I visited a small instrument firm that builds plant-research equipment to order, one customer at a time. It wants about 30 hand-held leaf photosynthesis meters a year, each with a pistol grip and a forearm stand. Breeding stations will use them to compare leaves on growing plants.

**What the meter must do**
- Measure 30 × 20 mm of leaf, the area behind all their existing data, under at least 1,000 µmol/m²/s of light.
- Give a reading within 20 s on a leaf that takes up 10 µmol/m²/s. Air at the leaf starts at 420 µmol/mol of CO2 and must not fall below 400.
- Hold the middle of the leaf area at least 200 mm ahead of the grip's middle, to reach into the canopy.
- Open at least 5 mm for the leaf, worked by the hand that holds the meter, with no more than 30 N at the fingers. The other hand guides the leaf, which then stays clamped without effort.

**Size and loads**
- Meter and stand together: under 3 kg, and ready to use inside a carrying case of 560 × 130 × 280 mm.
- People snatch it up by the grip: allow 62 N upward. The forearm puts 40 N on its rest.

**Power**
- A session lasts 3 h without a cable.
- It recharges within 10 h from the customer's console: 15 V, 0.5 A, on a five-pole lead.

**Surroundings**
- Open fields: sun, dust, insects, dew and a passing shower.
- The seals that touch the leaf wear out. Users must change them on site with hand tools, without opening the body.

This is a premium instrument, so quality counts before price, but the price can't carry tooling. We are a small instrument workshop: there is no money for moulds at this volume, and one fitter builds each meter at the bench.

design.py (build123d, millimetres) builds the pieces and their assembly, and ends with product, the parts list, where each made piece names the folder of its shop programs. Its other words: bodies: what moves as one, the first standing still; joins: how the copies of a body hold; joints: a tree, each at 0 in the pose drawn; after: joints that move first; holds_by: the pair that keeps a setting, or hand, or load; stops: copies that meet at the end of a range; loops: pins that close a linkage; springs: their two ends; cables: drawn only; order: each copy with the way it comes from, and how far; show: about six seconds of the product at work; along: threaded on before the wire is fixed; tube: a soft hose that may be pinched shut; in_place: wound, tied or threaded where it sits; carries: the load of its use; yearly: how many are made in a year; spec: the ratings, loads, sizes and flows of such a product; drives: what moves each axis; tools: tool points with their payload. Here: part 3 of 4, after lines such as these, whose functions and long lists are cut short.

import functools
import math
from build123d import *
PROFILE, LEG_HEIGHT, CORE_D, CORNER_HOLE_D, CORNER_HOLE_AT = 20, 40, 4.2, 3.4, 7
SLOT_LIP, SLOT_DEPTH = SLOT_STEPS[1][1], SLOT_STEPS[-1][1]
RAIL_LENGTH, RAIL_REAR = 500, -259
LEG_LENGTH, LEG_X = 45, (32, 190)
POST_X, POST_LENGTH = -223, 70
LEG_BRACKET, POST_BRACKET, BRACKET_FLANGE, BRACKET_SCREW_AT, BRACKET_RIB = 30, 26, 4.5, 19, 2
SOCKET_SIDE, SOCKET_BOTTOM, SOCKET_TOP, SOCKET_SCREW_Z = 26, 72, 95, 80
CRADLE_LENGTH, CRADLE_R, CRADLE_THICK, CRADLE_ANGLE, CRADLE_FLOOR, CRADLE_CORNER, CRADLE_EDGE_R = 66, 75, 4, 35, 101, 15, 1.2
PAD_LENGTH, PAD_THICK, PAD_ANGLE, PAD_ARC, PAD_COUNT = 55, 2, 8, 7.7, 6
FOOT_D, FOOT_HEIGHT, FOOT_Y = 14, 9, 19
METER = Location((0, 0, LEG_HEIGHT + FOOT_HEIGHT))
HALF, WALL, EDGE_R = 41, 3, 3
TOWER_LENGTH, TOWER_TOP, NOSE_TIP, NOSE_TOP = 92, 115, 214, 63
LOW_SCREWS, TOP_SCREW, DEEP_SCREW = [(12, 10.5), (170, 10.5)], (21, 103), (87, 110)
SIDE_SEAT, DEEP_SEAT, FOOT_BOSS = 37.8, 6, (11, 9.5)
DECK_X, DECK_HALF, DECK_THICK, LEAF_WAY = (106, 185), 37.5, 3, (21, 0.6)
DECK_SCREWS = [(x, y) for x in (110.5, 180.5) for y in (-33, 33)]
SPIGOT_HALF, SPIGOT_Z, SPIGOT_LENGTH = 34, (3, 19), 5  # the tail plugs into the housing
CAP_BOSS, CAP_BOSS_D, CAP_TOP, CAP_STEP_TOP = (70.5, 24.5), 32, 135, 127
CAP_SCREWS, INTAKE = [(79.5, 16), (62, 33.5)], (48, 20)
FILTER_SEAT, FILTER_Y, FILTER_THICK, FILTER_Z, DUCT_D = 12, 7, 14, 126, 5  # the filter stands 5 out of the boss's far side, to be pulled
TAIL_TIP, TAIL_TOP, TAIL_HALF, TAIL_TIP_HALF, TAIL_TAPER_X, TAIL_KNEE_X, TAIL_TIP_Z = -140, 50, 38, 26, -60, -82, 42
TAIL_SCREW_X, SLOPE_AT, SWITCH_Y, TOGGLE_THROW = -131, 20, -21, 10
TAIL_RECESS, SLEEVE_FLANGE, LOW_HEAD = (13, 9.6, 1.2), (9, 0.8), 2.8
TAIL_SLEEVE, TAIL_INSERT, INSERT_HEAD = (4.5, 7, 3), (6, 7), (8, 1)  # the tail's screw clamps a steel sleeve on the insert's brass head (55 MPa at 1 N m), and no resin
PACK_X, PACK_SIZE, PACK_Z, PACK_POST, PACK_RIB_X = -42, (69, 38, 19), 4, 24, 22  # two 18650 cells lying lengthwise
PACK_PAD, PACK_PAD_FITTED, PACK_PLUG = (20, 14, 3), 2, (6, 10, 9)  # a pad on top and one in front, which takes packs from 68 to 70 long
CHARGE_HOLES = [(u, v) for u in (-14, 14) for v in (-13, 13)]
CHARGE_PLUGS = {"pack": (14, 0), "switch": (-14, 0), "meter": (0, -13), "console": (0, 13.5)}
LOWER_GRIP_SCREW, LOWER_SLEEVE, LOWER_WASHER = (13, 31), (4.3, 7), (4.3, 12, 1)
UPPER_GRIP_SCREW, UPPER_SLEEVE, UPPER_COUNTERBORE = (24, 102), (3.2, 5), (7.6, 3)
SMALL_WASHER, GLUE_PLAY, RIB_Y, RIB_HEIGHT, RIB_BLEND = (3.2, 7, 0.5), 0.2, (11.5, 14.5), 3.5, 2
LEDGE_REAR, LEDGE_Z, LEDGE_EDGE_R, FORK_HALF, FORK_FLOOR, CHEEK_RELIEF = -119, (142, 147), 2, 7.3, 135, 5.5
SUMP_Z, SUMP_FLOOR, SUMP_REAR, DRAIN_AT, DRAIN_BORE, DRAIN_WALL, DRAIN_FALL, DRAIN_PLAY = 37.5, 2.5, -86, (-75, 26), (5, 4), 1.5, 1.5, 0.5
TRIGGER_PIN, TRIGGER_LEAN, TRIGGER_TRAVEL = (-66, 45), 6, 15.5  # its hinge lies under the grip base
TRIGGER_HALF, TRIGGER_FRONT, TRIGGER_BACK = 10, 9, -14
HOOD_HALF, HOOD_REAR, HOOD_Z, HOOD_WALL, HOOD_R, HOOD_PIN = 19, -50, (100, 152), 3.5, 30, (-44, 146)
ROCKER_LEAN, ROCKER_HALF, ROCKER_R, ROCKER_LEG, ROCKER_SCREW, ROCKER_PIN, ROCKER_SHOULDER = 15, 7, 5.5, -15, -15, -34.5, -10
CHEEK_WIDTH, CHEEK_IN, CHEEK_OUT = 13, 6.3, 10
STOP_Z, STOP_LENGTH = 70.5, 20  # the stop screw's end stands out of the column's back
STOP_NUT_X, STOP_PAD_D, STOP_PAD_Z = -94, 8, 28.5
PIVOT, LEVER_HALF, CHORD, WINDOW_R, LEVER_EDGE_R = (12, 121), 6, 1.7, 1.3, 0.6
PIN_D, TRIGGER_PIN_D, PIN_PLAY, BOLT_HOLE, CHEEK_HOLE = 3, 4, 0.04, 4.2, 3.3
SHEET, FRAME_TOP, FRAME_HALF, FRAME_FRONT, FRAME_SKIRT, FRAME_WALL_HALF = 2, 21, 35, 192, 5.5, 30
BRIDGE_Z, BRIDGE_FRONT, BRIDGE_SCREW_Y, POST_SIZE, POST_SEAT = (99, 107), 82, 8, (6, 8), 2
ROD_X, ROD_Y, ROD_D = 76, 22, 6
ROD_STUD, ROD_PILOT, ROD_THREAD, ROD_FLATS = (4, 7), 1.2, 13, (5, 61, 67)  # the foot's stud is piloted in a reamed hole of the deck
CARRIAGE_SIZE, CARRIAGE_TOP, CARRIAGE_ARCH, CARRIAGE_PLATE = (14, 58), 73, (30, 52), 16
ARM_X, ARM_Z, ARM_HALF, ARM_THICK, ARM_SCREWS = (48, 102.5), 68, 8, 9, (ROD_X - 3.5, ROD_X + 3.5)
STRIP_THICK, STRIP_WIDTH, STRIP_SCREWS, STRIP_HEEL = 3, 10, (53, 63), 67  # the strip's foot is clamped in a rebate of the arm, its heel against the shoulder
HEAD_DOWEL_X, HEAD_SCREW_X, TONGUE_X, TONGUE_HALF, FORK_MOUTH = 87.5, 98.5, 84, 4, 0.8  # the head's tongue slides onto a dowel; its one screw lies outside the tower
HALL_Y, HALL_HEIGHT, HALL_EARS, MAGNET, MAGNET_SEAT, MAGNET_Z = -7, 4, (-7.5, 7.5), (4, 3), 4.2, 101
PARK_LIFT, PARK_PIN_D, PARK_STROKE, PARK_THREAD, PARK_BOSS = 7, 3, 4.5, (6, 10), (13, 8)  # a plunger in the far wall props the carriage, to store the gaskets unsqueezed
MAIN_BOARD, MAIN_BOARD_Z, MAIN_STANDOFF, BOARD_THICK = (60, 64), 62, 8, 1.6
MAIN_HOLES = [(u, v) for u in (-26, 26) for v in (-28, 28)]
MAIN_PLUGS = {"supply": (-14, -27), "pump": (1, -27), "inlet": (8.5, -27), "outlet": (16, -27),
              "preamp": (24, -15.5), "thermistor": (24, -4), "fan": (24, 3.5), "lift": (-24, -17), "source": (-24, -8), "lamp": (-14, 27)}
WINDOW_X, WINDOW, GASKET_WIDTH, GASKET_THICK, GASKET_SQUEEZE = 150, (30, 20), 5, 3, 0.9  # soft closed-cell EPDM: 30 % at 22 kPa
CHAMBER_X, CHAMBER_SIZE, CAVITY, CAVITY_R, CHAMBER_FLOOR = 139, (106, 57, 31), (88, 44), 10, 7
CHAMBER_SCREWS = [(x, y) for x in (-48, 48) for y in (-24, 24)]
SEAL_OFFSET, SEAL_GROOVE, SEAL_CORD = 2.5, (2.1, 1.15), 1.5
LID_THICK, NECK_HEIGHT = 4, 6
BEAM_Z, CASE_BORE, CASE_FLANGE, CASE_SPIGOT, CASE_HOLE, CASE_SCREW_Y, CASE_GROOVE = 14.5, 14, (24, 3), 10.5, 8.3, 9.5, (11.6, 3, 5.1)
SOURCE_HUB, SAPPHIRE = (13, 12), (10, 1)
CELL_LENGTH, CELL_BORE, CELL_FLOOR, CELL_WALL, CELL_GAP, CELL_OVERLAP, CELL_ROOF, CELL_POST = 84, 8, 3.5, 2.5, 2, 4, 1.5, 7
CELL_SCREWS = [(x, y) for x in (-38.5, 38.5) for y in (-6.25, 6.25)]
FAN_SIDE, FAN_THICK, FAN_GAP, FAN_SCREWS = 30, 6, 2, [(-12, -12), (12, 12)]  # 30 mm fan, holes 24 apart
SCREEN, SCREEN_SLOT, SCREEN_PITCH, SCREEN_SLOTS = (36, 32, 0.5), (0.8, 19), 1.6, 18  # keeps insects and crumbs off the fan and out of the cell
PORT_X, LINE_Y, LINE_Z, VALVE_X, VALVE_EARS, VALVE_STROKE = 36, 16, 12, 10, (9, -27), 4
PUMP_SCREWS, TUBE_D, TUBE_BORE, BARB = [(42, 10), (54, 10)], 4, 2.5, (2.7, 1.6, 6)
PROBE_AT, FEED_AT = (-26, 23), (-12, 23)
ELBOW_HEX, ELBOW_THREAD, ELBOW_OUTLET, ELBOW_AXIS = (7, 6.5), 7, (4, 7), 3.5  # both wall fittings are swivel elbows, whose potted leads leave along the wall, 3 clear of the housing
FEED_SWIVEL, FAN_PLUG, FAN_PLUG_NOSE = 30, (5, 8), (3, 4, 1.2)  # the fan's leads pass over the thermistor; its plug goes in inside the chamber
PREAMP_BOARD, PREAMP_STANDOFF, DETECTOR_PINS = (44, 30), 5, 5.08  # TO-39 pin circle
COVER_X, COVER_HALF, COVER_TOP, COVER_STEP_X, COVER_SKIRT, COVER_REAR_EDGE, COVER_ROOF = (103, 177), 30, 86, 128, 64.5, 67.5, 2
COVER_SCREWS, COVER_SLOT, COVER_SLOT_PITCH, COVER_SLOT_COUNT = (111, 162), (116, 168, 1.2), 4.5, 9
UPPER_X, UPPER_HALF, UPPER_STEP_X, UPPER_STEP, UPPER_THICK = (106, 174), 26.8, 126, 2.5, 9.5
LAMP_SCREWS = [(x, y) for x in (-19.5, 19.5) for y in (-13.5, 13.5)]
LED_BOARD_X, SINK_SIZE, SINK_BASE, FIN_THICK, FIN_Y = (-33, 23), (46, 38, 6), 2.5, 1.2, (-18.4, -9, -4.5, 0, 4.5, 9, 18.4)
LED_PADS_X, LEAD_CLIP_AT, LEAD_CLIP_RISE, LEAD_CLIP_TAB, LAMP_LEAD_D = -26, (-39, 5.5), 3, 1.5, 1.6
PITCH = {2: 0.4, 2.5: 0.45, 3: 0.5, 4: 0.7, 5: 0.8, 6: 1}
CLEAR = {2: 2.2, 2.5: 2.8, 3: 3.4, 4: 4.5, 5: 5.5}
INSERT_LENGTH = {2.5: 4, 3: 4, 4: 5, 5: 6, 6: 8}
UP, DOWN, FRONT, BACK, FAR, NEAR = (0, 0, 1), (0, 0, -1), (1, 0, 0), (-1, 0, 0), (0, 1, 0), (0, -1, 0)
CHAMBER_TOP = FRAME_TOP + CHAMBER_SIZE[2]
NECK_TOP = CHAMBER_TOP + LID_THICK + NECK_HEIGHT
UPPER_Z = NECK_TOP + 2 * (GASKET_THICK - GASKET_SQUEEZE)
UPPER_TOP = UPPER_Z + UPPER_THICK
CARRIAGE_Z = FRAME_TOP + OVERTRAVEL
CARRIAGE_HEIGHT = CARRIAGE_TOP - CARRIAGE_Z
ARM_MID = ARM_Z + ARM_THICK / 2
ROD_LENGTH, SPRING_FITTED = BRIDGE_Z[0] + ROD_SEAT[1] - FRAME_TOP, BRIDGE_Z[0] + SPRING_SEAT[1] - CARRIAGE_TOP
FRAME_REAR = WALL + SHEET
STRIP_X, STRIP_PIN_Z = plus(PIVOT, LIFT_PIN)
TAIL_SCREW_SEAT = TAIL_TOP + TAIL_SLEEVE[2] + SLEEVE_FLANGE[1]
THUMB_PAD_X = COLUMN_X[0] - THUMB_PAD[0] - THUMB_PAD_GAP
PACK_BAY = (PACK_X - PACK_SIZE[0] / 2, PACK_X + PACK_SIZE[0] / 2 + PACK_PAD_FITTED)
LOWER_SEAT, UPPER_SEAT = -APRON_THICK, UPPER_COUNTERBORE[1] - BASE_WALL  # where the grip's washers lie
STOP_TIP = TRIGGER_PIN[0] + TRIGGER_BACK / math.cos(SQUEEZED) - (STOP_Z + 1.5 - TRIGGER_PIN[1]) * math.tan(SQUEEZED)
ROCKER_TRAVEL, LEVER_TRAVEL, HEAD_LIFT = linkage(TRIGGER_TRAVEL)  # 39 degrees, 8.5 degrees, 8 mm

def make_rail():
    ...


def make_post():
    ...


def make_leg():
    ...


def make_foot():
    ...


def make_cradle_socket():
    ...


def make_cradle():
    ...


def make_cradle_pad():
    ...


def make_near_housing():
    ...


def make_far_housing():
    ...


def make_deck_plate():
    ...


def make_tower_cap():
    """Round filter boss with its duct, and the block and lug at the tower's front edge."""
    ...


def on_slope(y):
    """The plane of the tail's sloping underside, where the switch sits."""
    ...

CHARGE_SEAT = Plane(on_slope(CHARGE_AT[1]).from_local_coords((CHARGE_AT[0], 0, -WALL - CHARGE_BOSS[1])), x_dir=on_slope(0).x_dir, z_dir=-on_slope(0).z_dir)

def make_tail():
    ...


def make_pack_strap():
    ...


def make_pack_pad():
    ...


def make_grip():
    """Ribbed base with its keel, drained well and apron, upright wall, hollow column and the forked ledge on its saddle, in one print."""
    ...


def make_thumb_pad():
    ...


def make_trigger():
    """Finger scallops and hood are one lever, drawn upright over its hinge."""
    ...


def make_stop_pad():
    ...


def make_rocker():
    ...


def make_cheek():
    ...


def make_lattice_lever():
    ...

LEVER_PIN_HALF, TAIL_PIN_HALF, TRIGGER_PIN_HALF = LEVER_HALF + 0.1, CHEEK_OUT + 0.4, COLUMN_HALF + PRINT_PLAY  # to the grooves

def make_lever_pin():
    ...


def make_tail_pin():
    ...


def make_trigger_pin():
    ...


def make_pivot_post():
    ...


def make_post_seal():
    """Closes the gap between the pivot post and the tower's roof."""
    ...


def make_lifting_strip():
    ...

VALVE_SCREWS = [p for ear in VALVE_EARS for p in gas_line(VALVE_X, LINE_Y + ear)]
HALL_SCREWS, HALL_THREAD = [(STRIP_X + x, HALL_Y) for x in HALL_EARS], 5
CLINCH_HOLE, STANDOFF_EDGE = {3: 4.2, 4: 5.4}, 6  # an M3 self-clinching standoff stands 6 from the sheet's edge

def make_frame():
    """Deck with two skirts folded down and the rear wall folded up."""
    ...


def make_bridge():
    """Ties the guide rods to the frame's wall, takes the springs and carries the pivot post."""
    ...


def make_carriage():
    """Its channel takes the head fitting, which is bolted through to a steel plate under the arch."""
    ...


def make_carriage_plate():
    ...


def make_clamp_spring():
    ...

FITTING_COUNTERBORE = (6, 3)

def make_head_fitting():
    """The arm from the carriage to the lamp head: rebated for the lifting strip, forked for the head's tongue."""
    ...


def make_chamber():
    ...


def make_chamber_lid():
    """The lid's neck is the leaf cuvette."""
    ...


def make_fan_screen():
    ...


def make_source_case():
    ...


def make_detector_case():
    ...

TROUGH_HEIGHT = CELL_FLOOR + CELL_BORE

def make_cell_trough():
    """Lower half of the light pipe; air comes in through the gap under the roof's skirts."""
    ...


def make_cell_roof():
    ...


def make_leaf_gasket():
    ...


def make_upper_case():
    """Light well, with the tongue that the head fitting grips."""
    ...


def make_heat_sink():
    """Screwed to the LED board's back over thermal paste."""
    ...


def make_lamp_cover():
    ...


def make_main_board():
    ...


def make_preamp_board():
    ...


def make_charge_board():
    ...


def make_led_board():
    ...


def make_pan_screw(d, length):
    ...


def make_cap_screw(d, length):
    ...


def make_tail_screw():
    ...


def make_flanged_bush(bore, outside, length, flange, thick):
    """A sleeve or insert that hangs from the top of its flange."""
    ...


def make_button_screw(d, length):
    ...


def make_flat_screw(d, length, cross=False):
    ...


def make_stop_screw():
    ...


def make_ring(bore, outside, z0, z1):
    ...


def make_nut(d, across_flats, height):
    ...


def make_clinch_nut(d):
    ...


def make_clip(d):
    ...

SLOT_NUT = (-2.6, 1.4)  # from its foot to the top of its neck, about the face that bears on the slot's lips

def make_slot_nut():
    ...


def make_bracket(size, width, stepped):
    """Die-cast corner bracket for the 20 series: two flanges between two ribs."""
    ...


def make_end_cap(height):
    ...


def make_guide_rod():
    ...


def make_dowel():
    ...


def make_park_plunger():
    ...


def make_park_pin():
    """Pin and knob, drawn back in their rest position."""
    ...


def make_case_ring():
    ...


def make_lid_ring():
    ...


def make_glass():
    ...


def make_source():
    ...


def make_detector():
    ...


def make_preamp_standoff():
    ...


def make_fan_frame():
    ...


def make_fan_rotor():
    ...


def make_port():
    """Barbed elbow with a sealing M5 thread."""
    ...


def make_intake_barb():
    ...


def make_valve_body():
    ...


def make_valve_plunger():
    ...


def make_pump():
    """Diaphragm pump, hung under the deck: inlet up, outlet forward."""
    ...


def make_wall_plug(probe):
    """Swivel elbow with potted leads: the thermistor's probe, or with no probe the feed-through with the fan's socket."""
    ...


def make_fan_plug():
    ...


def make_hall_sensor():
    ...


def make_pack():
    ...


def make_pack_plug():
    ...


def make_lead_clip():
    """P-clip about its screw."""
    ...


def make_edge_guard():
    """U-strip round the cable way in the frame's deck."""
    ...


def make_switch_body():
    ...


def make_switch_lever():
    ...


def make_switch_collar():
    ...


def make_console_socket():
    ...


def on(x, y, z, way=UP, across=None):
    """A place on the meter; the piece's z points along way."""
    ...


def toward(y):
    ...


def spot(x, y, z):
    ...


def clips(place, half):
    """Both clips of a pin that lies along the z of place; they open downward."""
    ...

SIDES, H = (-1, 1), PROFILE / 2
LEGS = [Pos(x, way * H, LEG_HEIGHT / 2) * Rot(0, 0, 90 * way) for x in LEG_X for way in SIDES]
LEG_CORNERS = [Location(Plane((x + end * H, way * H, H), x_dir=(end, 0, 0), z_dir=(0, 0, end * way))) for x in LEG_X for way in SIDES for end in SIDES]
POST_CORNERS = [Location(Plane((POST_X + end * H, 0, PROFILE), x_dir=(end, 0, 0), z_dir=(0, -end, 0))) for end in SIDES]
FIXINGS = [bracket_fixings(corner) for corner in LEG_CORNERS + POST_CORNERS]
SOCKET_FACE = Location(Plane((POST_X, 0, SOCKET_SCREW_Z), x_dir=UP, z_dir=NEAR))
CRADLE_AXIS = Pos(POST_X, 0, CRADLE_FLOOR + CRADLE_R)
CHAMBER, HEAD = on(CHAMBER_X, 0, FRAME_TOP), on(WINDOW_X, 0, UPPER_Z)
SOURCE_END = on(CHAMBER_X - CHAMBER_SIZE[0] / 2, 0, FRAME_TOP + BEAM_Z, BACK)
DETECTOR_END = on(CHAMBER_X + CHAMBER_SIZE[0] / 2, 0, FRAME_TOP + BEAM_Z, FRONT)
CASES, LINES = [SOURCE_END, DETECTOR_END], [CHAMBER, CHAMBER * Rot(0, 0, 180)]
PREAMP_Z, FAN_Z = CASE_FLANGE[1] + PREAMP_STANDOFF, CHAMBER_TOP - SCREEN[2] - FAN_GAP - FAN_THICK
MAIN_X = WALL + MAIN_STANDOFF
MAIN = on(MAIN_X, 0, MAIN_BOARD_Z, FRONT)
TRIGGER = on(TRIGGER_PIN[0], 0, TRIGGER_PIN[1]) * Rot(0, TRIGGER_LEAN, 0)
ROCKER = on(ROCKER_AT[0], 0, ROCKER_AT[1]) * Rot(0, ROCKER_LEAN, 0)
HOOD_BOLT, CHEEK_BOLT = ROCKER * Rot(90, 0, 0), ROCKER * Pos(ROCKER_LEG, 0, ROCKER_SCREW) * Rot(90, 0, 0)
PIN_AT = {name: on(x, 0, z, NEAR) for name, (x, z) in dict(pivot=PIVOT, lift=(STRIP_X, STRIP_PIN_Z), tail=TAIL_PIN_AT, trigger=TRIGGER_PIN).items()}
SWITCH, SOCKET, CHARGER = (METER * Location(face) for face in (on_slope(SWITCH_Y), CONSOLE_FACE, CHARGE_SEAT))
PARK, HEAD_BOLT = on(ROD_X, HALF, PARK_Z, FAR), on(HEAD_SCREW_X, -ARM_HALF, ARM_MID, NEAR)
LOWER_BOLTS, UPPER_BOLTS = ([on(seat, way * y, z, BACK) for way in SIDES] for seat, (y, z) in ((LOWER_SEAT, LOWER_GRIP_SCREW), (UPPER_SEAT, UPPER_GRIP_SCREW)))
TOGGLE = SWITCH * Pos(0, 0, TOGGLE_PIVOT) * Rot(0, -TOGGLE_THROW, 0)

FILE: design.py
FEED_THROUGH = on(CHAMBER_X + FEED_AT[0], CHAMBER_SIZE[1] / 2, FRAME_TOP + FEED_AT[1], FAR) * Rot(0, 0, FEED_SWIVEL)
PACK_TOP, WASHER = PACK_Z + PACK_SIZE[2], 0.8
STRAP_Z = PACK_TOP + PACK_PAD_FITTED
GASKET_Z = [z - GASKET_SQUEEZE / 2 for z in (NECK_TOP, (NECK_TOP + UPPER_Z) / 2)]  # each at its free thickness, about the middle of its squeezed place
INTAKE_TUBE = (FRAME_TOP + 0.5, TOWER_TOP - 3.5)
PUMP_TUBE = (INTAKE[0] + 10.5, CHAMBER_X + VALVE_X - 7.5)
PORT_TUBE = (VALVE_X + 7.5, PORT_X - 4)

if __name__ == "__main__":
    leg, foot, pad, cheek, lever_pin, spring = make_leg(), make_foot(), make_cradle_pad(), make_cheek(), make_lever_pin(), make_clamp_spring()
    leg_bracket, post_bracket = make_bracket(LEG_BRACKET, 17, True), make_bracket(POST_BRACKET, PROFILE, False)
    slot_nut, leg_cap, rod, port, valve, plunger = make_slot_nut(), make_end_cap(LEG_HEIGHT), make_guide_rod(), make_port(), make_valve_body(), make_valve_plunger()
    pan = functools.cache(make_pan_screw)
    cap = functools.cache(make_cap_screw)
    flat = functools.cache(make_flat_screw)
    ring = functools.cache(make_ring)
    clinch = functools.cache(make_clinch_nut)
    clip = functools.cache(make_clip)
    case_ring, preamp_standoff, gasket = make_case_ring(), make_preamp_standoff(), make_leaf_gasket()
    insert = lambda d: ring(d, d + 1, -INSERT_LENGTH[d], 0)
    washer = lambda bore, outside, thick: ring(bore, outside, 0, thick)
    tube = lambda ends: ring(TUBE_BORE, TUBE_D, *ends)
    assembly = Compound(children=[
        Pos(RAIL_REAR, 0, H) * make_rail(),  # Rail-1
        *[place * leg for place in LEGS],  # Leg
        Pos(POST_X, 0, PROFILE) * make_post(),  # Post-1
        *[place * leg_bracket for place in LEG_CORNERS],  # Leg bracket
        *[place * post_bracket for place in POST_CORNERS],  # Post bracket
        *[place * pan(4, 10) for screws, _ in FIXINGS for place in screws],  # Bracket screw
        *[place * slot_nut for place in [*(p for _, nuts in FIXINGS for p in nuts), SOCKET_FACE * Pos(0, 0, H - SLOT_LIP)]],  # Slot nut
        *[place * Pos(LEG_LENGTH, 0, 0) * leg_cap for place in LEGS],  # Leg cap
        *[place * make_end_cap(PROFILE) for place in (Pos(RAIL_REAR + RAIL_LENGTH, 0, H), Pos(RAIL_REAR, 0, H) * Rot(0, 0, 180))],  # Rail cap
        Pos(POST_X, 0, SOCKET_BOTTOM) * make_cradle_socket(),  # Cradle socket-1
        SOCKET_FACE * Pos(0, 0, SOCKET_SIDE / 2) * make_button_screw(4, 8),  # Socket screw-1
        CRADLE_AXIS * make_cradle(),  # Cradle-1
        Pos(POST_X, 0, CRADLE_FLOOR) * flat(5, 20),  # Cradle screw-1
        *[CRADLE_AXIS * Rot((k - (PAD_COUNT - 1) / 2) * PAD_ANGLE, 0, 0) * pad for k in range(PAD_COUNT)],  # Cradle pad
        *[Pos(x, way * FOOT_Y, LEG_HEIGHT) * foot for x in LEG_X for way in SIDES],  # Foot
        *[Pos(x, way * FOOT_Y, SLOT_DEPTH) * Rot(180, 0, 0) * cap(4, 50) for x in LEG_X for way in SIDES],  # Foot screw
        METER * make_near_housing(),  # Near housing-1
        METER * make_far_housing(),  # Far housing-1
        *[on(x, way * SIDE_SEAT, z, toward(way)) * pan(3, 8) for way in SIDES for x, z in (*LOW_SCREWS, TOP_SCREW)],  # Housing screw
        on(DEEP_SCREW[0], -DEEP_SEAT, DEEP_SCREW[1], NEAR) * pan(3, 12),  # Tower screw-1
        *[on(x, way * FOOT_Y, 0, DOWN) * insert(4) for x in LEG_X for way in SIDES],  # Insert M4
        *[place * insert(3) for place in (on(DEEP_SCREW[0], 0, DEEP_SCREW[1], NEAR), *(on(PACK_X, way * PACK_POST, STRAP_Z) for way in SIDES))],  # Insert M3
        *[place * insert(2.5) for place in (*(on(x, y, NOSE_TOP - DECK_THICK) for x, y in DECK_SCREWS), *(on(x, y, TOWER_TOP, DOWN) for x, y in CAP_SCREWS), *(CHARGER * Pos(u, v) for u, v in CHARGE_HOLES))],  # Small insert
        on(WINDOW_X, 0, NOSE_TOP) * make_deck_plate(),  # Deck plate-1
        *[on(x, y, NOSE_TOP) * flat(2.5, 8, True) for x, y in DECK_SCREWS],  # Deck screw
        on(*CAP_BOSS, TOWER_TOP) * make_tower_cap(),  # Tower cap-1
        *[on(x, y, TOWER_TOP - WALL, DOWN) * pan(2.5, 8) for x, y in CAP_SCREWS],  # Cap screw
        on(CAP_BOSS[0], CAP_BOSS[1] + FILTER_Y, FILTER_Z, FAR) * ring(0, FILTER_SEAT + 1, 0, FILTER_THICK),  # Air filter-1
        on(*INTAKE, TOWER_TOP, DOWN) * insert(5),  # Insert M5-1
        on(*INTAKE, TOWER_TOP, DOWN) * make_intake_barb(),  # Intake barb-1
        PARK * insert(PARK_THREAD[0]),  # Insert M6-1
        PARK * make_park_plunger(),  # Park plunger-1
        PARK * make_park_pin(),  # Park pin-1
        METER * make_frame(),  # Frame-1
        on(0, 0, FRAME_TOP) * make_edge_guard(),  # Edge guard-1
        *[on(x, way * (FRAME_HALF - SHEET), z, toward(-way)) * clinch(3) for way in SIDES for x, z in LOW_SCREWS],  # Skirt nut
        *[on(FRAME_REAR, way * LOWER_GRIP_SCREW[0], LOWER_GRIP_SCREW[1], FRONT) * clinch(4) for way in SIDES],  # Wall nut
        *[MAIN * Pos(u, v, -MAIN_STANDOFF) * ring(3, CLINCH_HOLE[3], 0, MAIN_STANDOFF) for u, v in MAIN_HOLES],  # Board standoff
        MAIN * make_main_board(),  # Main board-1
        *[MAIN * Pos(u, v, BOARD_THICK) * pan(3, 6) for u, v in MAIN_HOLES],  # Board screw
        CHAMBER * make_chamber(),  # Chamber-1
        *[CHAMBER * Pos(x, y, -SHEET) * Rot(180, 0, 0) * pan(3, 8) for x, y in CHAMBER_SCREWS],  # Chamber screw
        CHAMBER * Pos(0, 0, CHAMBER_FLOOR) * make_cell_trough(),  # Cell trough-1
        CHAMBER * Pos(0, 0, CHAMBER_FLOOR + TROUGH_HEIGHT) * make_cell_roof(),  # Cell roof-1
        *[CHAMBER * Pos(x, y, CHAMBER_FLOOR + TROUGH_HEIGHT + CELL_ROOF) * cap(2, 16) for x, y in CELL_SCREWS],  # Cell screw
        SOURCE_END * make_source_case(),  # Source case-1
        DETECTOR_END * make_detector_case(),  # Detector case-1
        *[place * Pos(0, 0, -sum(CASE_GROOVE[1:]) / 2) * case_ring for place in CASES],  # Case O-ring
        *[place * Pos(0, 0, -CASE_SPIGOT) * ring(0, SAPPHIRE[0], 0, SAPPHIRE[1]) for place in CASES],  # Sapphire window
        SOURCE_END * Pos(0, 0, SOURCE_HUB[1]) * make_source(),  # Infrared source-1
        *[SOURCE_END * Pos(way * CASE_SCREW_Y, 0, CASE_FLANGE[1]) * cap(2, 8) for way in SIDES],  # Case screw
        DETECTOR_END * Pos(0, 0, CASE_FLANGE[1]) * make_detector(),  # Detector-1
        *[DETECTOR_END * Pos(way * CASE_SCREW_Y, 0, CASE_FLANGE[1]) * preamp_standoff for way in SIDES],  # Preamp standoff
        DETECTOR_END * Pos(0, 0, PREAMP_Z) * make_preamp_board(),  # Preamp board-1
        *[DETECTOR_END * Pos(way * CASE_SCREW_Y, 0, PREAMP_Z + BOARD_THICK) * pan(2, 5) for way in SIDES],  # Preamp screw
        on(CHAMBER_X + PROBE_AT[0], CHAMBER_SIZE[1] / 2, FRAME_TOP + PROBE_AT[1], FAR) * make_wall_plug(6),  # Thermistor-1
        FEED_THROUGH * make_wall_plug(0),  # Lead-through-1
        FEED_THROUGH * Pos(0, 0, -ELBOW_THREAD) * make_fan_plug(),  # Fan plug-1
        on(CHAMBER_X, 0, CHAMBER_TOP - SEAL_GROOVE[1] + SEAL_CORD / 2) * make_lid_ring(),  # Lid O-ring-1
        on(CHAMBER_X, 0, CHAMBER_TOP) * make_chamber_lid(),  # Chamber lid-1
        *[on(CHAMBER_X + x, y, CHAMBER_TOP + LID_THICK) * flat(3, 10) for x, y in CHAMBER_SCREWS],  # Lid screw
        on(WINDOW_X, 0, CHAMBER_TOP - SCREEN[2]) * make_fan_screen(),  # Fan screen-1
        on(WINDOW_X, 0, FAN_Z) * make_fan_frame(),  # Fan frame-1
        on(WINDOW_X, 0, FAN_Z) * make_fan_rotor(),  # Fan rotor-1
        *[on(WINDOW_X + x, y, FAN_Z + FAN_THICK) * ring(CLEAR[2], 4, 0, FAN_GAP) for x, y in FAN_SCREWS],  # Fan spacer
        *[on(WINDOW_X + x, y, FAN_Z, DOWN) * cap(2, 12) for x, y in FAN_SCREWS],  # Fan screw
        *[on(WINDOW_X, 0, z) * gasket for z in GASKET_Z],  # Leaf gasket
        *[line * Pos(PORT_X, LINE_Y, 0) * port for line in LINES],  # Gas port
        *[line * Pos(VALVE_X, LINE_Y, -SHEET) * valve for line in LINES],  # Valve
        *[line * Pos(VALVE_X, LINE_Y, -SHEET) * plunger for line in LINES],  # Valve plunger
        *[CHAMBER * Pos(x, y, -SHEET - 3) * Rot(180, 0, 0) * cap(2, 8) for x, y in VALVE_SCREWS],  # Valve screw
        on(*INTAKE, FRAME_TOP - SHEET) * make_pump(),  # Pump-1
        *[on(x, y, FRAME_TOP) * pan(2.5, 6) for x, y in PUMP_SCREWS],  # Pump screw
        on(*INTAKE, 0) * tube(INTAKE_TUBE),  # Intake tube-1
        on(0, LINE_Y, LINE_Z, FRONT) * tube(PUMP_TUBE),  # Pump tube-1
        *[line * Pos(0, LINE_Y, LINE_Z - FRAME_TOP) * Rot(0, 90, 0) * tube(PORT_TUBE) for line in LINES],  # Port tube
        on(STRIP_X, HALL_Y, BRIDGE_Z[0], DOWN) * make_hall_sensor(),  # Hall sensor-1
        *[on(x, y, BRIDGE_Z[0] - 2, DOWN) * pan(2, 6) for x, y in HALL_SCREWS],  # Sensor screw
        *[on(ROD_X, way * ROD_Y, FRAME_TOP) * rod for way in SIDES],  # Guide rod
        *[on(ROD_X, way * ROD_Y, FRAME_TOP - SHEET, DOWN) * make_nut(4, 7, 3.2) for way in SIDES],  # Rod nut
        *[on(ROD_X, way * ROD_Y, BRIDGE_Z[1]) * flat(3, 16) for way in SIDES],  # Rod top screw
        on(0, 0, BRIDGE_Z[0]) * make_bridge(),  # Bridge-1
        *[on(WALL, way * BRIDGE_SCREW_Y, TOP_SCREW[1], BACK) * pan(3, 8) for way in SIDES],  # Bridge screw
        on(PIVOT[0], 0, PIVOT[1]) * make_pivot_post(),  # Pivot post-1
        on(PIVOT[0], 0, TOWER_TOP) * make_post_seal(),  # Post seal-1
        on(PIVOT[0], 0, BRIDGE_Z[0], DOWN) * cap(3, 12),  # Post screw-1
        on(ROD_X, 0, CARRIAGE_Z) * make_carriage(),  # Carriage-1
        on(ROD_X, 0, CARRIAGE_ARCH[1] - STRIP_THICK) * make_carriage_plate(),  # Carriage plate-1
        on(STRIP_X, STRIP_THICK / 2, MAGNET_Z, NEAR) * ring(0, MAGNET[0], 0, MAGNET[1]),  # Magnet-1
        *[on(ROD_X, way * ROD_Y, CARRIAGE_TOP) * spring for way in SIDES],  # Clamp spring
        on(ROD_X, 0, ARM_Z) * make_head_fitting(),  # Head fitting-1
        *[on(x, 0, ARM_Z + ARM_THICK - FITTING_COUNTERBORE[1]) * cap(3, 25) for x in ARM_SCREWS],  # Carriage screw
        on(STRIP_X, STRIP_THICK / 2, ARM_MID, NEAR) * make_lifting_strip(),  # Lifting strip-1
        *[on(x, -STRIP_THICK / 2, ARM_MID, NEAR) * pan(3, 8) for x in STRIP_SCREWS],  # Fork screw
        on(HEAD_DOWEL_X, -ARM_HALF, ARM_MID, FAR) * make_dowel(),  # Head dowel-1
        HEAD_BOLT * Pos(0, 0, SMALL_WASHER[2]) * cap(3, 18),  # Head screw-1
        *[place * washer(*SMALL_WASHER) for place in (HEAD_BOLT, *UPPER_BOLTS)],  # Small washer
        HEAD * make_upper_case(),  # Upper case-1
        HEAD * make_glass(),  # Glass-1
        HEAD * Pos(*LEAD_CLIP_AT, UPPER_THICK) * make_lead_clip(),  # Lead clip-1
        HEAD * Pos(*LEAD_CLIP_AT, UPPER_THICK + LEAD_CLIP_TAB) * pan(2.5, 5),  # Lead clip screw-1
        HEAD * Pos(0, 0, UPPER_THICK + BOARD_THICK) * Rot(180, 0, 0) * make_led_board(),  # LED board-1
        HEAD * Pos(0, 0, UPPER_THICK + BOARD_THICK) * make_heat_sink(),  # Heat sink-1
        *[HEAD * Pos(x, y, UPPER_THICK + BOARD_THICK + SINK_BASE) * pan(2.5, 8) for x, y in LAMP_SCREWS],  # Lamp screw
        HEAD * make_lamp_cover(),  # Lamp cover-1
        *[on(x, way * COVER_HALF, ARM_MID, toward(way)) * flat(3, 8, True) for way in SIDES for x in COVER_SCREWS],  # Cover screw
        METER * make_grip(),  # Grip-1
        *[place * ring(*LOWER_SLEEVE, LOWER_SEAT - WALL, 0) for place in LOWER_BOLTS],  # Lower sleeve
        *[place * ring(*UPPER_SLEEVE, UPPER_SEAT - WALL, 0) for place in UPPER_BOLTS],  # Upper sleeve
        *[place * washer(*LOWER_WASHER) for place in LOWER_BOLTS],  # Large washer
        *[place * Pos(0, 0, LOWER_WASHER[2]) * cap(4, 20) for place in LOWER_BOLTS],  # Lower grip screw
        *[place * Pos(0, 0, SMALL_WASHER[2]) * make_button_screw(3, 14) for place in UPPER_BOLTS],  # Upper grip screw
        on(STOP_TIP - STOP_LENGTH, 0, STOP_Z, BACK) * make_stop_screw(),  # Stop screw-1
        on(STOP_NUT_X, 0, STOP_Z, FRONT) * make_nut(4, 7, 5),  # Stop nut-1
        on(THUMB_PAD_X, 0, LEDGE_Z[0], FRONT) * make_thumb_pad(),  # Thumb pad-1
        TRIGGER * make_trigger(),  # Trigger-1
        TRIGGER * Pos(TRIGGER_BACK, 0, STOP_PAD_Z) * Rot(0, 90, 0) * make_stop_pad(),  # Stop pad-1
        PIN_AT["trigger"] * make_trigger_pin(),  # Trigger pin-1
        *[place * clip(TRIGGER_PIN_D) for place in clips(PIN_AT["trigger"] * Rot(0, 0, 180), TRIGGER_PIN_HALF)],  # Trigger clip
        ROCKER * make_rocker(),  # Rocker-1
        *[ROCKER * Pos(ROCKER_LEG, y, 0) * cheek for y in (-CHEEK_OUT, CHEEK_IN)],  # Cheek
        HOOD_BOLT * Pos(0, 0, HOOD_HALF + WASHER) * cap(4, 45),  # Hood screw-1
        CHEEK_BOLT * Pos(0, 0, CHEEK_OUT + WASHER) * cap(4, 25),  # Cheek screw-1
        *[place * Pos(0, 0, half) * ring(4.3, 9, 0, WASHER) for place, half in ((HOOD_BOLT, HOOD_HALF), (CHEEK_BOLT, CHEEK_OUT))],  # Washer
        HOOD_BOLT * Rot(180, 0, 0) * Pos(0, 0, HOOD_HALF) * make_nut(4, 7, 5),  # Hood nut-1
        CHEEK_BOLT * Rot(180, 0, 0) * Pos(0, 0, CHEEK_OUT) * make_nut(4, 7, 3.2),  # Cheek nut-1
        on(PIVOT[0], 0, PIVOT[1]) * make_lattice_lever(),  # Lattice lever-1
        *[PIN_AT[name] * lever_pin for name in ("pivot", "lift")],  # Lever pin
        PIN_AT["tail"] * make_tail_pin(),  # Tail pin-1
        *[place * clip(PIN_D) for name, half in (("pivot", LEVER_PIN_HALF), ("lift", LEVER_PIN_HALF), ("tail", TAIL_PIN_HALF)) for place in clips(PIN_AT[name], half)],  # Pin clip
        METER * make_tail(),  # Tail-1
        on(TAIL_SCREW_X, 0, TAIL_TOP) * make_flanged_bush(4, *TAIL_INSERT, *INSERT_HEAD),  # Tail insert-1
        on(TAIL_SCREW_X, 0, TAIL_SCREW_SEAT) * make_flanged_bush(*TAIL_SLEEVE[:2], TAIL_SCREW_SEAT - TAIL_TOP, *SLEEVE_FLANGE),  # Tail sleeve-1
        on(TAIL_SCREW_X, 0, TAIL_SCREW_SEAT) * make_tail_screw(),  # Tail screw-1
        on(PACK_X, 0, PACK_Z) * make_pack(),  # Battery pack-1
        CHARGER * make_charge_board(),  # Charge board-1
        *[CHARGER * Pos(u, v, BOARD_THICK) * pan(2.5, 6) for u, v in CHARGE_HOLES],  # Charge board screw
        CHARGER * Pos(*CHARGE_PLUGS["pack"], BOARD_THICK) * make_pack_plug(),  # Pack plug-1
        *[place * make_pack_pad() for place in (on(PACK_X, 0, STRAP_Z - PACK_PAD[2], across=FAR), on(PACK_BAY[1], 0, PACK_Z + PACK_SIZE[2] / 2, BACK))],  # Pack pad
        on(PACK_X, 0, STRAP_Z, across=FAR) * make_pack_strap(),  # Pack strap-1
        *[on(PACK_X, way * PACK_POST, STRAP_Z + SHEET) * pan(3, 8) for way in SIDES],  # Strap screw
        SWITCH * make_switch_body(),  # Main switch-1
        TOGGLE * make_switch_lever(),  # Switch lever-1
        SWITCH * make_switch_collar(),  # Switch collar-1
        SOCKET * make_console_socket(),  # Console socket-1
        SOCKET * Pos(0, 0, -WALL - 2.5) * make_nut(12, 15, 2.5),  # Socket nut-1
    ])


# ================================================================ product
def copies(name, *numbers):
    return [f"{name}-{k}" for k in numbers]


def every(name, count):
    return copies(name, *range(1, count + 1))


def put(names, way, travel=20):
    return {"put": [names] if isinstance(names, str) else names, "from": list(way), "travel": travel}


def group(name, *steps):
    return {"group": name, "steps": list(steps)}


def first(*names):
    return {"put": list(names)}


def made(name, material, finish, **more):
    return {name: {"folder": name.lower().replace(" ", "_"), "material": material, "finish": finish, **more}}


def thread(male, d, start, end, pitch=None):
    return {"male": male, "d": d, "pitch": pitch or PITCH[d], "from": list(start), "to": list(end)}


def bought(name, what, finish=None, **more):
    return {name: {"bought": what, **({"finish": finish} if finish else {}), **more}}


def lead(d, finish, *corners, bodies=None):
    """A cable along a line of corners on the meter, each bent at four diameters' radius."""
    points, bodies = [Vector(c) for c in corners], bodies or ["frame"] * len(corners)
    ways = [(b - a).normalized() for a, b in zip(points, points[1:])]
    through = [(bodies[0], points[0], ways[0])]
    for body, point, before, after in zip(bodies[1:], points[1:], ways, ways[1:]):
        setback = max(4 * d * math.tan(math.radians(before.get_angle(after)) / 2), 1.5)
        through += [(body, point - before * setback, before), (body, point + after * setback, after)]
    through.append((bodies[-1], points[-1], ways[-1]))
    through = [t for t, following in zip(through, [*through[1:], None]) if not following or (following[1] - t[1]).length > 0.5]
    return {"d": d, "finish": finish, "through": [[body, [round(v, 2) for v in spot(*p)], [round(v, 3) for v in w]] for body, p, w in through]}


def pair(finish, apart, *corners):
    """The two wires of a load, side by side along apart: its own colour and a black return."""
    return [lead(1.1, colour, *[Vector(c) + Vector(apart) * 0.8 * way for c in corners]) for colour, way in ((finish, -1), ("black PVC", 1))]


def bundle(finishes, *corners):
    """Wires that are laced together."""
    return [lead(1.1, finish, *[Vector(c) + Vector(0.85, 0.85, 0.85) * (k - (len(finishes) - 1) / 2) for c in corners]) for k, finish in enumerate(finishes)]


def plug(name, x=MAIN_X + BOARD_THICK):
    """The main board's socket of that name, or a point in line with it."""
    return x, MAIN_PLUGS[name][0], MAIN_BOARD_Z + MAIN_PLUGS[name][1]


def below(name, x, z):
    return x, MAIN_PLUGS[name][0], z


def in_tail(y, u, depth):
    return tuple(on_slope(y).from_local_coords((u, 0, -depth)))


def charge_plug(name, height, aside=0):
    """A point over the charge board's socket of that name."""
    u, v = CHARGE_PLUGS[name]
    return tuple(CHARGE_SEAT.from_local_coords((u, v + aside, BOARD_THICK + height)))


def bracket_steps(k, flange):
    """Screws bracket k down by its flange 0 or 1."""
    return put(f"Bracket screw-{2 * k + flange + 1}", FIXINGS[k][0][flange].z_axis.direction)


def leg_steps(k):
    outward = (0, SIDES[k % 2], 0)
    steps = [first(f"Leg-{k + 1}"), put(copies("Slot nut", 4 * k + 2, 4 * k + 4), outward, LEG_LENGTH)]
    for j, end in zip((2 * k, 2 * k + 1), SIDES):
        steps += [put(f"Leg bracket-{j + 1}", (end, 0, 0)), bracket_steps(j, 1)]
    return [group(f"leg {k + 1}", *steps), put(f"@leg {k + 1}", outward), bracket_steps(2 * k, 0), bracket_steps(2 * k + 1, 0)]


def case_steps(k, case, part, outward):
    inward = [-v for v in outward]
    return [group(case, first(f"{case}-1"), put(f"Sapphire window-{k}", inward), put(f"{part}-1", outward), put(f"Case O-ring-{k}", inward)), put(f"@{case}", outward)]


PA12, RESIN, AL, BRASS, STAINLESS, ACETAL = "PA12", "resin", "aluminium 6061-T6", "brass C360", "stainless steel 304", "acetal (POM)"
WHITE, DARK, ANODISED, BLACK, BLACKENED = "#f1f0f5 paint", "#30323e plastic", "aluminium", "black plastic", "blackened steel"
SLOPE_OUT, SLOPE_IN = tuple(on_slope(0).z_dir), tuple(-on_slope(0).z_dir)
LEAD_Y = CHAMBER_SIZE[1] / 2 + ELBOW_AXIS
PREAMP_FACE = CHAMBER_X + CHAMBER_SIZE[0] / 2 + PREAMP_Z + BOARD_THICK

PROBE_X, FEED_X, PROBE_Z, BEAM = CHAMBER_X + PROBE_AT[0], CHAMBER_X + FEED_AT[0], FRAME_TOP + PROBE_AT[1], FRAME_TOP + BEAM_Z
LAMP_LEAD_Z, PACK_LEAD_X, LOOP_Z, BAY_Y, SPIGOT_MID = UPPER_TOP + LEAD_CLIP_RISE, PACK_X - PACK_SIZE[0] / 2 + 14, SUMP_Z - SUMP_FLOOR - 4, WALL - TAIL_HALF + 3.5, sum(SPIGOT_Z) / 2
MULTICORE_D, FAN_LOOP_X, FAN_LOOP_Z = 2.6, CHAMBER_X - CAVITY[0] / 2 + 8, CHAMBER_TOP - 3.5
HALL_LEAD_D, HALL_LEAD_Z, FAN_PLUG_Y = 2, BRIDGE_Z[0] - HALL_HEIGHT / 2, CHAMBER_SIZE[1] / 2 - ELBOW_THREAD - FAN_PLUG[1]
FEED_OUT, FEED_BEND = (Vector(FEED_X, LEAD_Y, PROBE_Z) + Vector(-1, 0, 0).rotate(Axis.Y, FEED_SWIVEL) * reach for reach in (ELBOW_OUTLET[1], ELBOW_OUTLET[1] + 3.5))
HINGE = [0, -1, 0]

product = {
    "name": "Leaf photosynthesis meter with pistol grip and forearm stand",
    "yearly": 30,
    "pieces": {
        **made("Rail", "aluminium 6063-T6", ANODISED), **made("Leg", "aluminium 6063-T6", ANODISED),
        **made("Post", "aluminium 6063-T6", ANODISED),
        **made("Foot", ACETAL, BLACK), **made("Cradle socket", RESIN, BLACK), **made("Cradle", RESIN, "#77758f plastic"),
        **made("Cradle pad", "foam", "#c4bfd0 foam"),
        **made("Near housing", PA12, WHITE), **made("Far housing", PA12, WHITE), **made("Tail", PA12, WHITE), **made("Deck plate", PA12, WHITE),
        **made("Tower cap", PA12, WHITE), **made("Lamp cover", PA12, WHITE),
        **made("Grip", RESIN, DARK), **made("Trigger", RESIN, DARK), **made("Rocker", RESIN, DARK), **made("Cheek", RESIN, DARK),
        **made("Thumb pad", "foam", "black foam"), **made("Lattice lever", "aluminium 7075-T6", ANODISED),
        **made("Pivot post", BRASS, "nickel"), **made("Lifting strip", STAINLESS, "stainless steel"),
        **made("Frame", "aluminium 5052-H32", "aluminium"), **made("Pack strap", "aluminium 5052-H32", "aluminium"), **made("Bridge", AL, "aluminium"),
        **made("Carriage", ACETAL, BLACK), **made("Carriage plate", STAINLESS, "stainless steel"), **made("Fan screen", STAINLESS, "stainless steel"),
        **made("Clamp spring", STAINLESS, "stainless steel"), **made("Head fitting", AL, ANODISED),
        **made("Chamber", AL, ANODISED), **made("Chamber lid", AL, ANODISED), **made("Source case", AL, ANODISED), **made("Detector case", AL, ANODISED),
        **made("Cell trough", BRASS, "gold"), **made("Cell roof", BRASS, "gold"),
        **made("Leaf gasket", "foam", "black foam"), **made("Post seal", "foam", "black foam"), **made("Pack pad", "foam", "black foam"), **made("Stop pad", STAINLESS, "stainless steel"),
        **made("Upper case", AL, ANODISED), **made("Heat sink", AL, ANODISED),
        **made("Main board", "FR4", "green"), **made("Preamp board", "FR4", "green"), **made("LED board", "FR4", "white"), **made("Charge board", "FR4", "green"),
        **bought("Leg bracket", "die-cast corner bracket 30 x 30 x 17, 20 series", "#b4b2ba paint", material="aluminium A380", grams=13),
        **bought("Post bracket", "die-cast corner bracket 26 x 26 x 20, 20 series", "black paint", material="aluminium A380", grams=14),
        **bought("Slot nut", "slot nut M4, 20 series", "zinc steel", material="mild steel S235", grams=1.4, threads=[thread(False, 4, (0, 0, SLOT_NUT[1]), (0, 0, SLOT_NUT[0]))]),
        **bought("Leg cap", "end cap 20 x 40", BLACK, material="PA6", grams=2.7), **bought("Rail cap", "end cap 20 x 20", BLACK, material="PA6", grams=1.4),
        **{name: {"bought": what, "finish": "stainless steel"} for what, names in {
            "ISO7045 M4x10": ["Bracket screw"], "ISO10642 M5x20": ["Cradle screw"], "ISO4762 M4x50": ["Foot screw"],
            "ISO7045 M3x8": ["Housing screw", "Chamber screw", "Bridge screw", "Strap screw", "Fork screw"], "ISO7045 M3x12": ["Tower screw"],
            "ISO7045 M3x6": ["Board screw"], "ISO7045 M2.5x8": ["Cap screw", "Lamp screw"], "ISO7045 M2.5x6": ["Pump screw", "Charge board screw"],
            "ISO7045 M2.5x5": ["Lead clip screw"], "ISO7045 M2x5": ["Preamp screw"], "ISO7045 M2x6": ["Sensor screw"],
            "ISO4762 M2x16": ["Cell screw"], "ISO4762 M2x8": ["Case screw", "Valve screw"],
            "ISO4762 M2x12": ["Fan screw"], "ISO4762 M3x12": ["Post screw"], "ISO4762 M3x25": ["Carriage screw"], "ISO10642 M3x10": ["Lid screw"],
            "ISO10642 M3x16": ["Rod top screw"], "ISO4762 M4x20": ["Lower grip screw"], "ISO7380 M3x14": ["Upper grip screw"], "ISO4762 M3x18": ["Head screw"],
            "ISO7089 M3": ["Small washer"], "ISO4032 M4": ["Rod nut"], "ISO2338 3x16": ["Head dowel"]}.items() for name in names},
        **bought("Deck screw", "countersunk cross-head screw M2.5 x 8", "stainless steel", material=STAINLESS, threads=[thread(True, 2.5, (0, 0, -1.55), (0, 0, -8))]),
        **bought("Cover screw", "countersunk cross-head screw M3 x 8", "stainless steel", material=STAINLESS, threads=[thread(True, 3, (0, 0, -1.86), (0, 0, -8))]),
        **bought("Tail screw", "low-head socket screw M4 x 10, DIN 7984", "stainless steel", material=STAINLESS, threads=[thread(True, 4, (0, 0, 0), (0, 0, -10))]),
        **bought("Tail sleeve", "flanged spacer 4.5 x 7 x 3, flange 9 x 0.8", "stainless steel", material=STAINLESS),
        **bought("Tail insert", "headed heat-set insert M4 x 7, head 8 x 1", "brass", material=BRASS, threads=[thread(False, 4, (0, 0, 0), (0, 0, -TAIL_INSERT[1]))]),
        **bought("Socket screw", "ISO7380 M4x8", BLACKENED), **bought("Stop screw", "ISO4026 M4x20", BLACKENED), **bought("Hood screw", "ISO4762 M4x45", BLACKENED),
        **bought("Cheek screw", "ISO4762 M4x25", BLACKENED), **bought("Washer", "ISO7089 M4", BLACKENED), **bought("Hood nut", "ISO10511 M4", BLACKENED),
        **bought("Cheek nut", "ISO4032 M4", BLACKENED), **bought("Pin clip", "DIN6799 2.3", "stainless steel"), **bought("Trigger clip", "DIN6799 3.2", "stainless steel"),
        **{name: {"bought": f"ground hinge pin {d} x {2 * half:g} with two clip grooves", "finish": "stainless steel", "material": "stainless steel 420"}
           for name, d, half in (("Lever pin", PIN_D, LEVER_PIN_HALF), ("Tail pin", PIN_D, TAIL_PIN_HALF), ("Trigger pin", TRIGGER_PIN_D, TRIGGER_PIN_HALF))},
        **bought("Stop nut", "ISO10511 M4", "stainless steel"), **bought("Insert M5", "INSERT M5x6"), **bought("Insert M6", "INSERT M6x8"),
        **bought("Large washer", "large washer 4.3 x 12 x 1, DIN 9021", "stainless steel", material=STAINLESS),
        **bought("Lower sleeve", "spacer 4.3 x 7 x 15", "stainless steel", material=STAINLESS), **bought("Upper sleeve", "spacer 3.2 x 5 x 6", "stainless steel", material=STAINLESS),
        **bought("Park plunger", "index plunger M6, pin 3, with rest position", "stainless steel", material=STAINLESS, grams=3, threads=[thread(True, 6, (0, 0, 0), (0, 0, -PARK_THREAD[1]))]),
        **bought("Park pin", "index plunger M6, pin 3, with rest position", BLACK, material=STAINLESS, grams=2),
        **bought("Insert M4", "INSERT M4x5"), **bought("Insert M3", "INSERT M3x4"), **bought("Small insert", "INSERT M2.5x4"),
        **bought("Skirt nut", "CLINCH M3"), **bought("Wall nut", "CLINCH M4"), **bought("Board standoff", "STANDOFF M3x8"), **bought("Magnet", "MAGNET 4x3"),
        **bought("Case O-ring", "ORING 11x1.5", "black rubber", material="rubber NBR"),
        **bought("Lid O-ring", "NBR O-ring 82 x 1.5", "black rubber", material="rubber NBR", grams=0.6),
        **bought("Air filter", "open-cell foam filter plug for a 12 mm bore", "grey foam", material="foam", grams=0.1),
        **bought("Intake barb", "straight barb M5 with sealing ring, for 4 mm tube", "nickel", material=BRASS, grams=2, threads=[thread(True, 5, (0, 0, 0), (0, 0, -5))]),
        **bought("Glass", "glass window 34 x 24 x 1", "clear", material="glass", grams=2),
        **bought("Lead clip", "P-clip for 1.6 mm cable", "white plastic", material="PA6", grams=0.1),
        **bought("Edge guard", "rubber edge strip for 2 mm sheet", "black rubber", material="rubber EPDM", grams=1),
        **bought("Pack plug", "keyed three-pole connector 30 V 3 A", BLACK, material="PA6", grams=1.5),
        **bought("Sapphire window", "sapphire window 10 x 1", "clear", material="glass", grams=0.3),
        **bought("Infrared source", "infrared filament lamp 5 V 0.6 W in a reflector", "nickel", material=BRASS, grams=4),
        **bought("Detector", "two-channel thermopile sensor TO-39 with 4.26 and 3.91 um filters and thermistor", "nickel", material=STAINLESS, grams=1),
        **bought("Preamp standoff", "male-female standoff M2 x 5", "brass", material=BRASS,
                 threads=[thread(True, 2, (0, 0, 0), (0, 0, -8)), thread(False, 2, (0, 0, PREAMP_STANDOFF), (0, 0, PREAMP_STANDOFF - 4.2))]),
        **bought("Thermistor", "NTC thermistor probe 10k, sealing M5 thread, swivel side outlet", "stainless steel", material=STAINLESS, grams=3, threads=[thread(True, 5, (0, 0, 0), (0, 0, -ELBOW_THREAD))]),
        **bought("Lead-through", "sealed two-pole feed-through connector M5, keyed socket inside, swivel elbow with potted leads outside", "nickel", material=BRASS, grams=3,
                 threads=[thread(True, 5, (0, 0, 0), (0, 0, -ELBOW_THREAD))]),
        **bought("Fan plug", "keyed two-pole plug 30 V 1 A", BLACK, material="PA6", grams=0.3),
        **bought("Fan frame", "brushless fan motor 30 x 30 x 6, 5 V 0.4 W", BLACK, material="PBT-GF30", grams=4),
        **bought("Fan rotor", "brushless fan motor 30 x 30 x 6, 5 V 0.4 W", BLACK, material="PBT-GF30", grams=2),
        **bought("Fan spacer", "spacer 2.2 x 4 x 2", "stainless steel", material=STAINLESS),
        **bought("Gas port", "barbed elbow M5 for 4 mm tube", "nickel", material=BRASS, grams=5, threads=[thread(True, 5, (0, 0, 0), (0, 0, 5))]),
        **bought("Valve", "solenoid valve 2/2, normally shut, 5 V 0.5 W", "#3b3f46 plastic", material="PBT-GF30", grams=24),
        **bought("Valve plunger", "solenoid valve 2/2, normally shut, 5 V 0.5 W", "stainless steel", material="stainless steel 430", grams=1.4),
        **bought("Pump", "diaphragm air pump 5 V 0.6 W, 0.6 l/min", "#55585e plastic", material="PBT-GF30", grams=22,
                 threads=[thread(False, 2.5, (x - INTAKE[0], y - INTAKE[1], 0), (x - INTAKE[0], y - INTAKE[1], -5)) for x, y in PUMP_SCREWS]),
        **{name: {"bought": "polyurethane tube 4 x 2.5", "finish": "#7fb2e0 plastic", "material": "TPU", "tube": TUBE_D} for name in ("Intake tube", "Pump tube", "Port tube")},
        **bought("Hall sensor", "linear Hall sensor, flange mount, side-sensing, 5 V, 100 mV/mT", BLACK, material="PBT-GF30", grams=2),
        **bought("Guide rod", f"ground stainless shaft 6 x {ROD_LENGTH} with spanner flats, one end stepped and threaded M4, the other tapped M3", "stainless steel", material="stainless steel 420",
                 threads=[thread(True, ROD_STUD[0], (0, 0, -ROD_PILOT), (0, 0, -ROD_STUD[1])), thread(False, 3, (0, 0, ROD_LENGTH), (0, 0, ROD_LENGTH - ROD_THREAD))]),
        **bought("Battery pack", "lithium-ion battery pack 7.2 V 3.4 Ah with protection and thermistor", "#2456a8 plastic", material="PVC", grams=100),
        **bought("Main switch", "toggle switch 30 V 4 A", "nickel", material=BRASS, grams=4.5, threads=[thread(True, 6, (0, 0, -WALL), (0, 0, 5), 0.75)]),
        **bought("Switch lever", "toggle switch 30 V 4 A", BLACK, material=BRASS, grams=1),
        **bought("Switch collar", "sealing dress nut M6 x 0.75", "#15758a paint", material=AL, threads=[thread(False, 6, (0, 0, 0), (0, 0, 3), 0.75)]),
        **bought("Console socket", "keyed circular socket, 5 pins, 30 V 3 A", "nickel", material=BRASS, grams=12, threads=[thread(True, 12, (0, 0, 0), (0, 0, -10), 1)]),
        **bought("Socket nut", "panel nut M12 x 1", "nickel", material=BRASS, threads=[thread(False, 12, (0, 0, 0), (0, 0, 2.5), 1)]),
    },
    "bodies": {  # the hinge pins float between their clips, and each is listed with one of its two links
        "frame": ["Frame-1"],
        "trigger": ["Trigger-1", "Stop pad-1", "Hood screw-1", "Washer-1", "Hood nut-1"],
        "rocker": ["Rocker-1", *every("Cheek", 2), "Cheek screw-1", "Washer-2", "Cheek nut-1", "Tail pin-1", *copies("Pin clip", 5, 6)],
        "lever": ["Lattice lever-1", "Lever pin-1", *copies("Pin clip", 1, 2)],
        "head": ["Carriage-1", "Carriage plate-1", "Magnet-1", "Head fitting-1", *every("Carriage screw", 2), "Lifting strip-1", *every("Fork screw", 2), "Lever pin-2", *copies("Pin clip", 3, 4),
                 "Head dowel-1", "Head screw-1", "Small washer-1",
                 "Upper case-1", "Glass-1", "Leaf gasket-2", "Lead clip-1", "Lead clip screw-1", "LED board-1", "Heat sink-1", *every("Lamp screw", 4), "Lamp cover-1", *every("Cover screw", 4)],
        "fan": ["Fan rotor-1"], "inlet plunger": ["Valve plunger-1"], "outlet plunger": ["Valve plunger-2"], "toggle": ["Switch lever-1"], "park pin": ["Park pin-1"],
    },
    # The screws of fan, pump, valves, rods, pivot post, carriage, strip and grip, and the nuts of rods and cheek, go in with removable threadlocker.
    "joins": [
        *[[f"Leg cap-{k}", f"Leg-{k}", "press"] for k in range(1, 5)], *[[name, "Rail-1", "press"] for name in every("Rail cap", 2)],  # tapped in; the pegs' crush ribs grip
        *[[name, "Frame-1", "press"] for name in (*every("Skirt nut", 4), *every("Wall nut", 2), *every("Board standoff", 4))],  # self-clinching
        *[[name, host, "press"] for host, names in {  # knurled inserts, melted in with an iron
            "Near housing-1": [*copies("Insert M4", 1, 3), *copies("Small insert", 1, 3)],
            "Far housing-1": [*copies("Insert M4", 2, 4), *copies("Small insert", 2, 4), "Insert M3-1", "Insert M6-1"],
            "Tail-1": ["Tail insert-1", *copies("Insert M3", 2, 3), *copies("Small insert", 7, 8, 9, 10)],
            "Tower cap-1": [*copies("Small insert", 5, 6), "Insert M5-1"]}.items() for name in names],
        *[[name, host, "press"] for host, names in {  # the tubes are stretched over barbs, which are drawn plain
            "Intake barb-1": ["Intake tube-1"], "Pump-1": ["Intake tube-1", "Pump tube-1"], "Valve-1": ["Pump tube-1", "Port tube-1"], "Valve-2": ["Port tube-2"],
            "Gas port-1": ["Port tube-1"], "Gas port-2": ["Port tube-2"]}.items() for name in names],
        ["Fan plug-1", "Lead-through-1", "press"],  # its sprung contacts grip, and are drawn plain
        ["Tail sleeve-1", "Grip-1", "glue"],  # so it stays when the screw comes out
        ["Air filter-1", "Tower cap-1", "press"],  # squeezed into its seat
        ["Head dowel-1", "Head fitting-1", "press"],  # m6 in a hole that is reamed under size
        *[[name, "Grip-1", "glue"] for name in (*every("Lower sleeve", 2), *every("Upper sleeve", 2))],  # their ends stand out, as pilots in the housing
        *[[name, "Cradle-1", "glue"] for name in every("Cradle pad", PAD_COUNT)], ["Thumb pad-1", "Grip-1", "glue"], ["Pack pad-1", "Pack strap-1", "glue"], ["Pack pad-2", "Tail-1", "glue"],
        ["Post seal-1", "Near housing-1", "glue"], ["Post seal-1", "Pivot post-1", "press"],
        ["Leaf gasket-1", "Chamber lid-1", "glue"], ["Leaf gasket-2", "Upper case-1", "glue"],  # all foam is self-adhesive, and peels off to be renewed
        ["Stop nut-1", "Grip-1", "glue"], ["Stop pad-1", "Trigger-1", "glue"], ["Magnet-1", "Lifting strip-1", "glue"], ["Pack plug-1", "Charge board-1", "solder"],
        ["Glass-1", "Upper case-1", "glue"], ["Sapphire window-1", "Source case-1", "glue"], ["Sapphire window-2", "Detector case-1", "glue"],
        ["Infrared source-1", "Source case-1", "glue"], ["Detector-1", "Detector case-1", "glue"], ["Detector-1", "Preamp board-1", "solder"],
    ],
    # The trigger takes 24 N at the middle finger, falling to 10 N when open. At 0 the head rests on the two leaf gaskets, which part to take the leaf.
    "joints": [
        {"name": "trigger", "type": "hinge", "on": "frame", "moves": "trigger", "at": list(PIN_AT["trigger"].position), "axis": HINGE, "range": [0, TRIGGER_TRAVEL]},
        {"name": "rocker", "type": "hinge", "on": "trigger", "moves": "rocker", "at": list(ROCKER.position), "axis": HINGE, "range": [0, ROCKER_TRAVEL]},
        {"name": "lever", "type": "hinge", "on": "frame", "moves": "lever", "at": list(PIN_AT["pivot"].position), "axis": HINGE, "range": [0, LEVER_TRAVEL]},
        {"name": "head", "type": "slide", "on": "frame", "moves": "head", "at": spot(ROD_X, 0, CARRIAGE_Z + CARRIAGE_HEIGHT / 2), "axis": UP, "range": [0, HEAD_LIFT]},
        {"name": "fan", "type": "hinge", "on": "frame", "moves": "fan", "at": spot(WINDOW_X, 0, FAN_Z + FAN_THICK / 2), "axis": UP},
        *[{"name": f"{name} valve", "type": "slide", "on": "frame", "moves": f"{name} plunger", "at": spot(CHAMBER_X + way * VALVE_X, way * LINE_Y, LINE_Z),
           "axis": [0, -way, 0], "range": [0, VALVE_STROKE]} for name, way in (("inlet", 1), ("outlet", -1))],
        {"name": "main switch", "type": "hinge", "on": "frame", "moves": "toggle", "at": list(TOGGLE.position),
         "axis": list(on_slope(0).y_dir), "range": [0, 2 * TOGGLE_THROW], "holds_by": ["Switch lever-1", "Main switch-1"]},
        {"name": "park", "type": "slide", "on": "frame", "moves": "park pin", "at": list(PARK.position), "axis": NEAR, "range": [0, PARK_STROKE],
         "after": {"trigger": TRIGGER_TRAVEL}, "holds_by": ["Park pin-1", "Park plunger-1"]},
    ],
    "loops": [{"between": ["rocker", "lever"], "at": list(PIN_AT["tail"].position), "axis": HINGE},
              {"between": ["lever", "head"], "type": "slot", "along": FRONT, "at": list(PIN_AT["lift"].position), "axis": HINGE}],
    "stops": [{"joint": "trigger", "at": TRIGGER_TRAVEL, "between": ["Stop pad-1", "Stop screw-1"]}],
    "springs": [{"copy": f"Clamp spring-{k + 1}", "from": ["head", spot(ROD_X, way * ROD_Y, CARRIAGE_TOP)], "to": ["frame", spot(ROD_X, way * ROD_Y, CARRIAGE_TOP + SPRING_FITTED)]}
                for k, way in enumerate(SIDES)],
    "drives": [{"joint": "fan", "by": ["Fan frame-1", "Fan rotor-1"], "rated": 0.0002, "peak": 0.0004, "speed": 48000},
               *[{"joint": f"{name} valve", "by": [f"Valve-{k}", f"Valve plunger-{k}"], "rated": 0.5, "peak": 1, "speed": 400} for k, name in ((1, "inlet"), (2, "outlet"))]],
    "tools": [{"on": "Upper case-1", "at": spot(WINDOW_X, 0, UPPER_Z), "payload_kg": 0.005}],
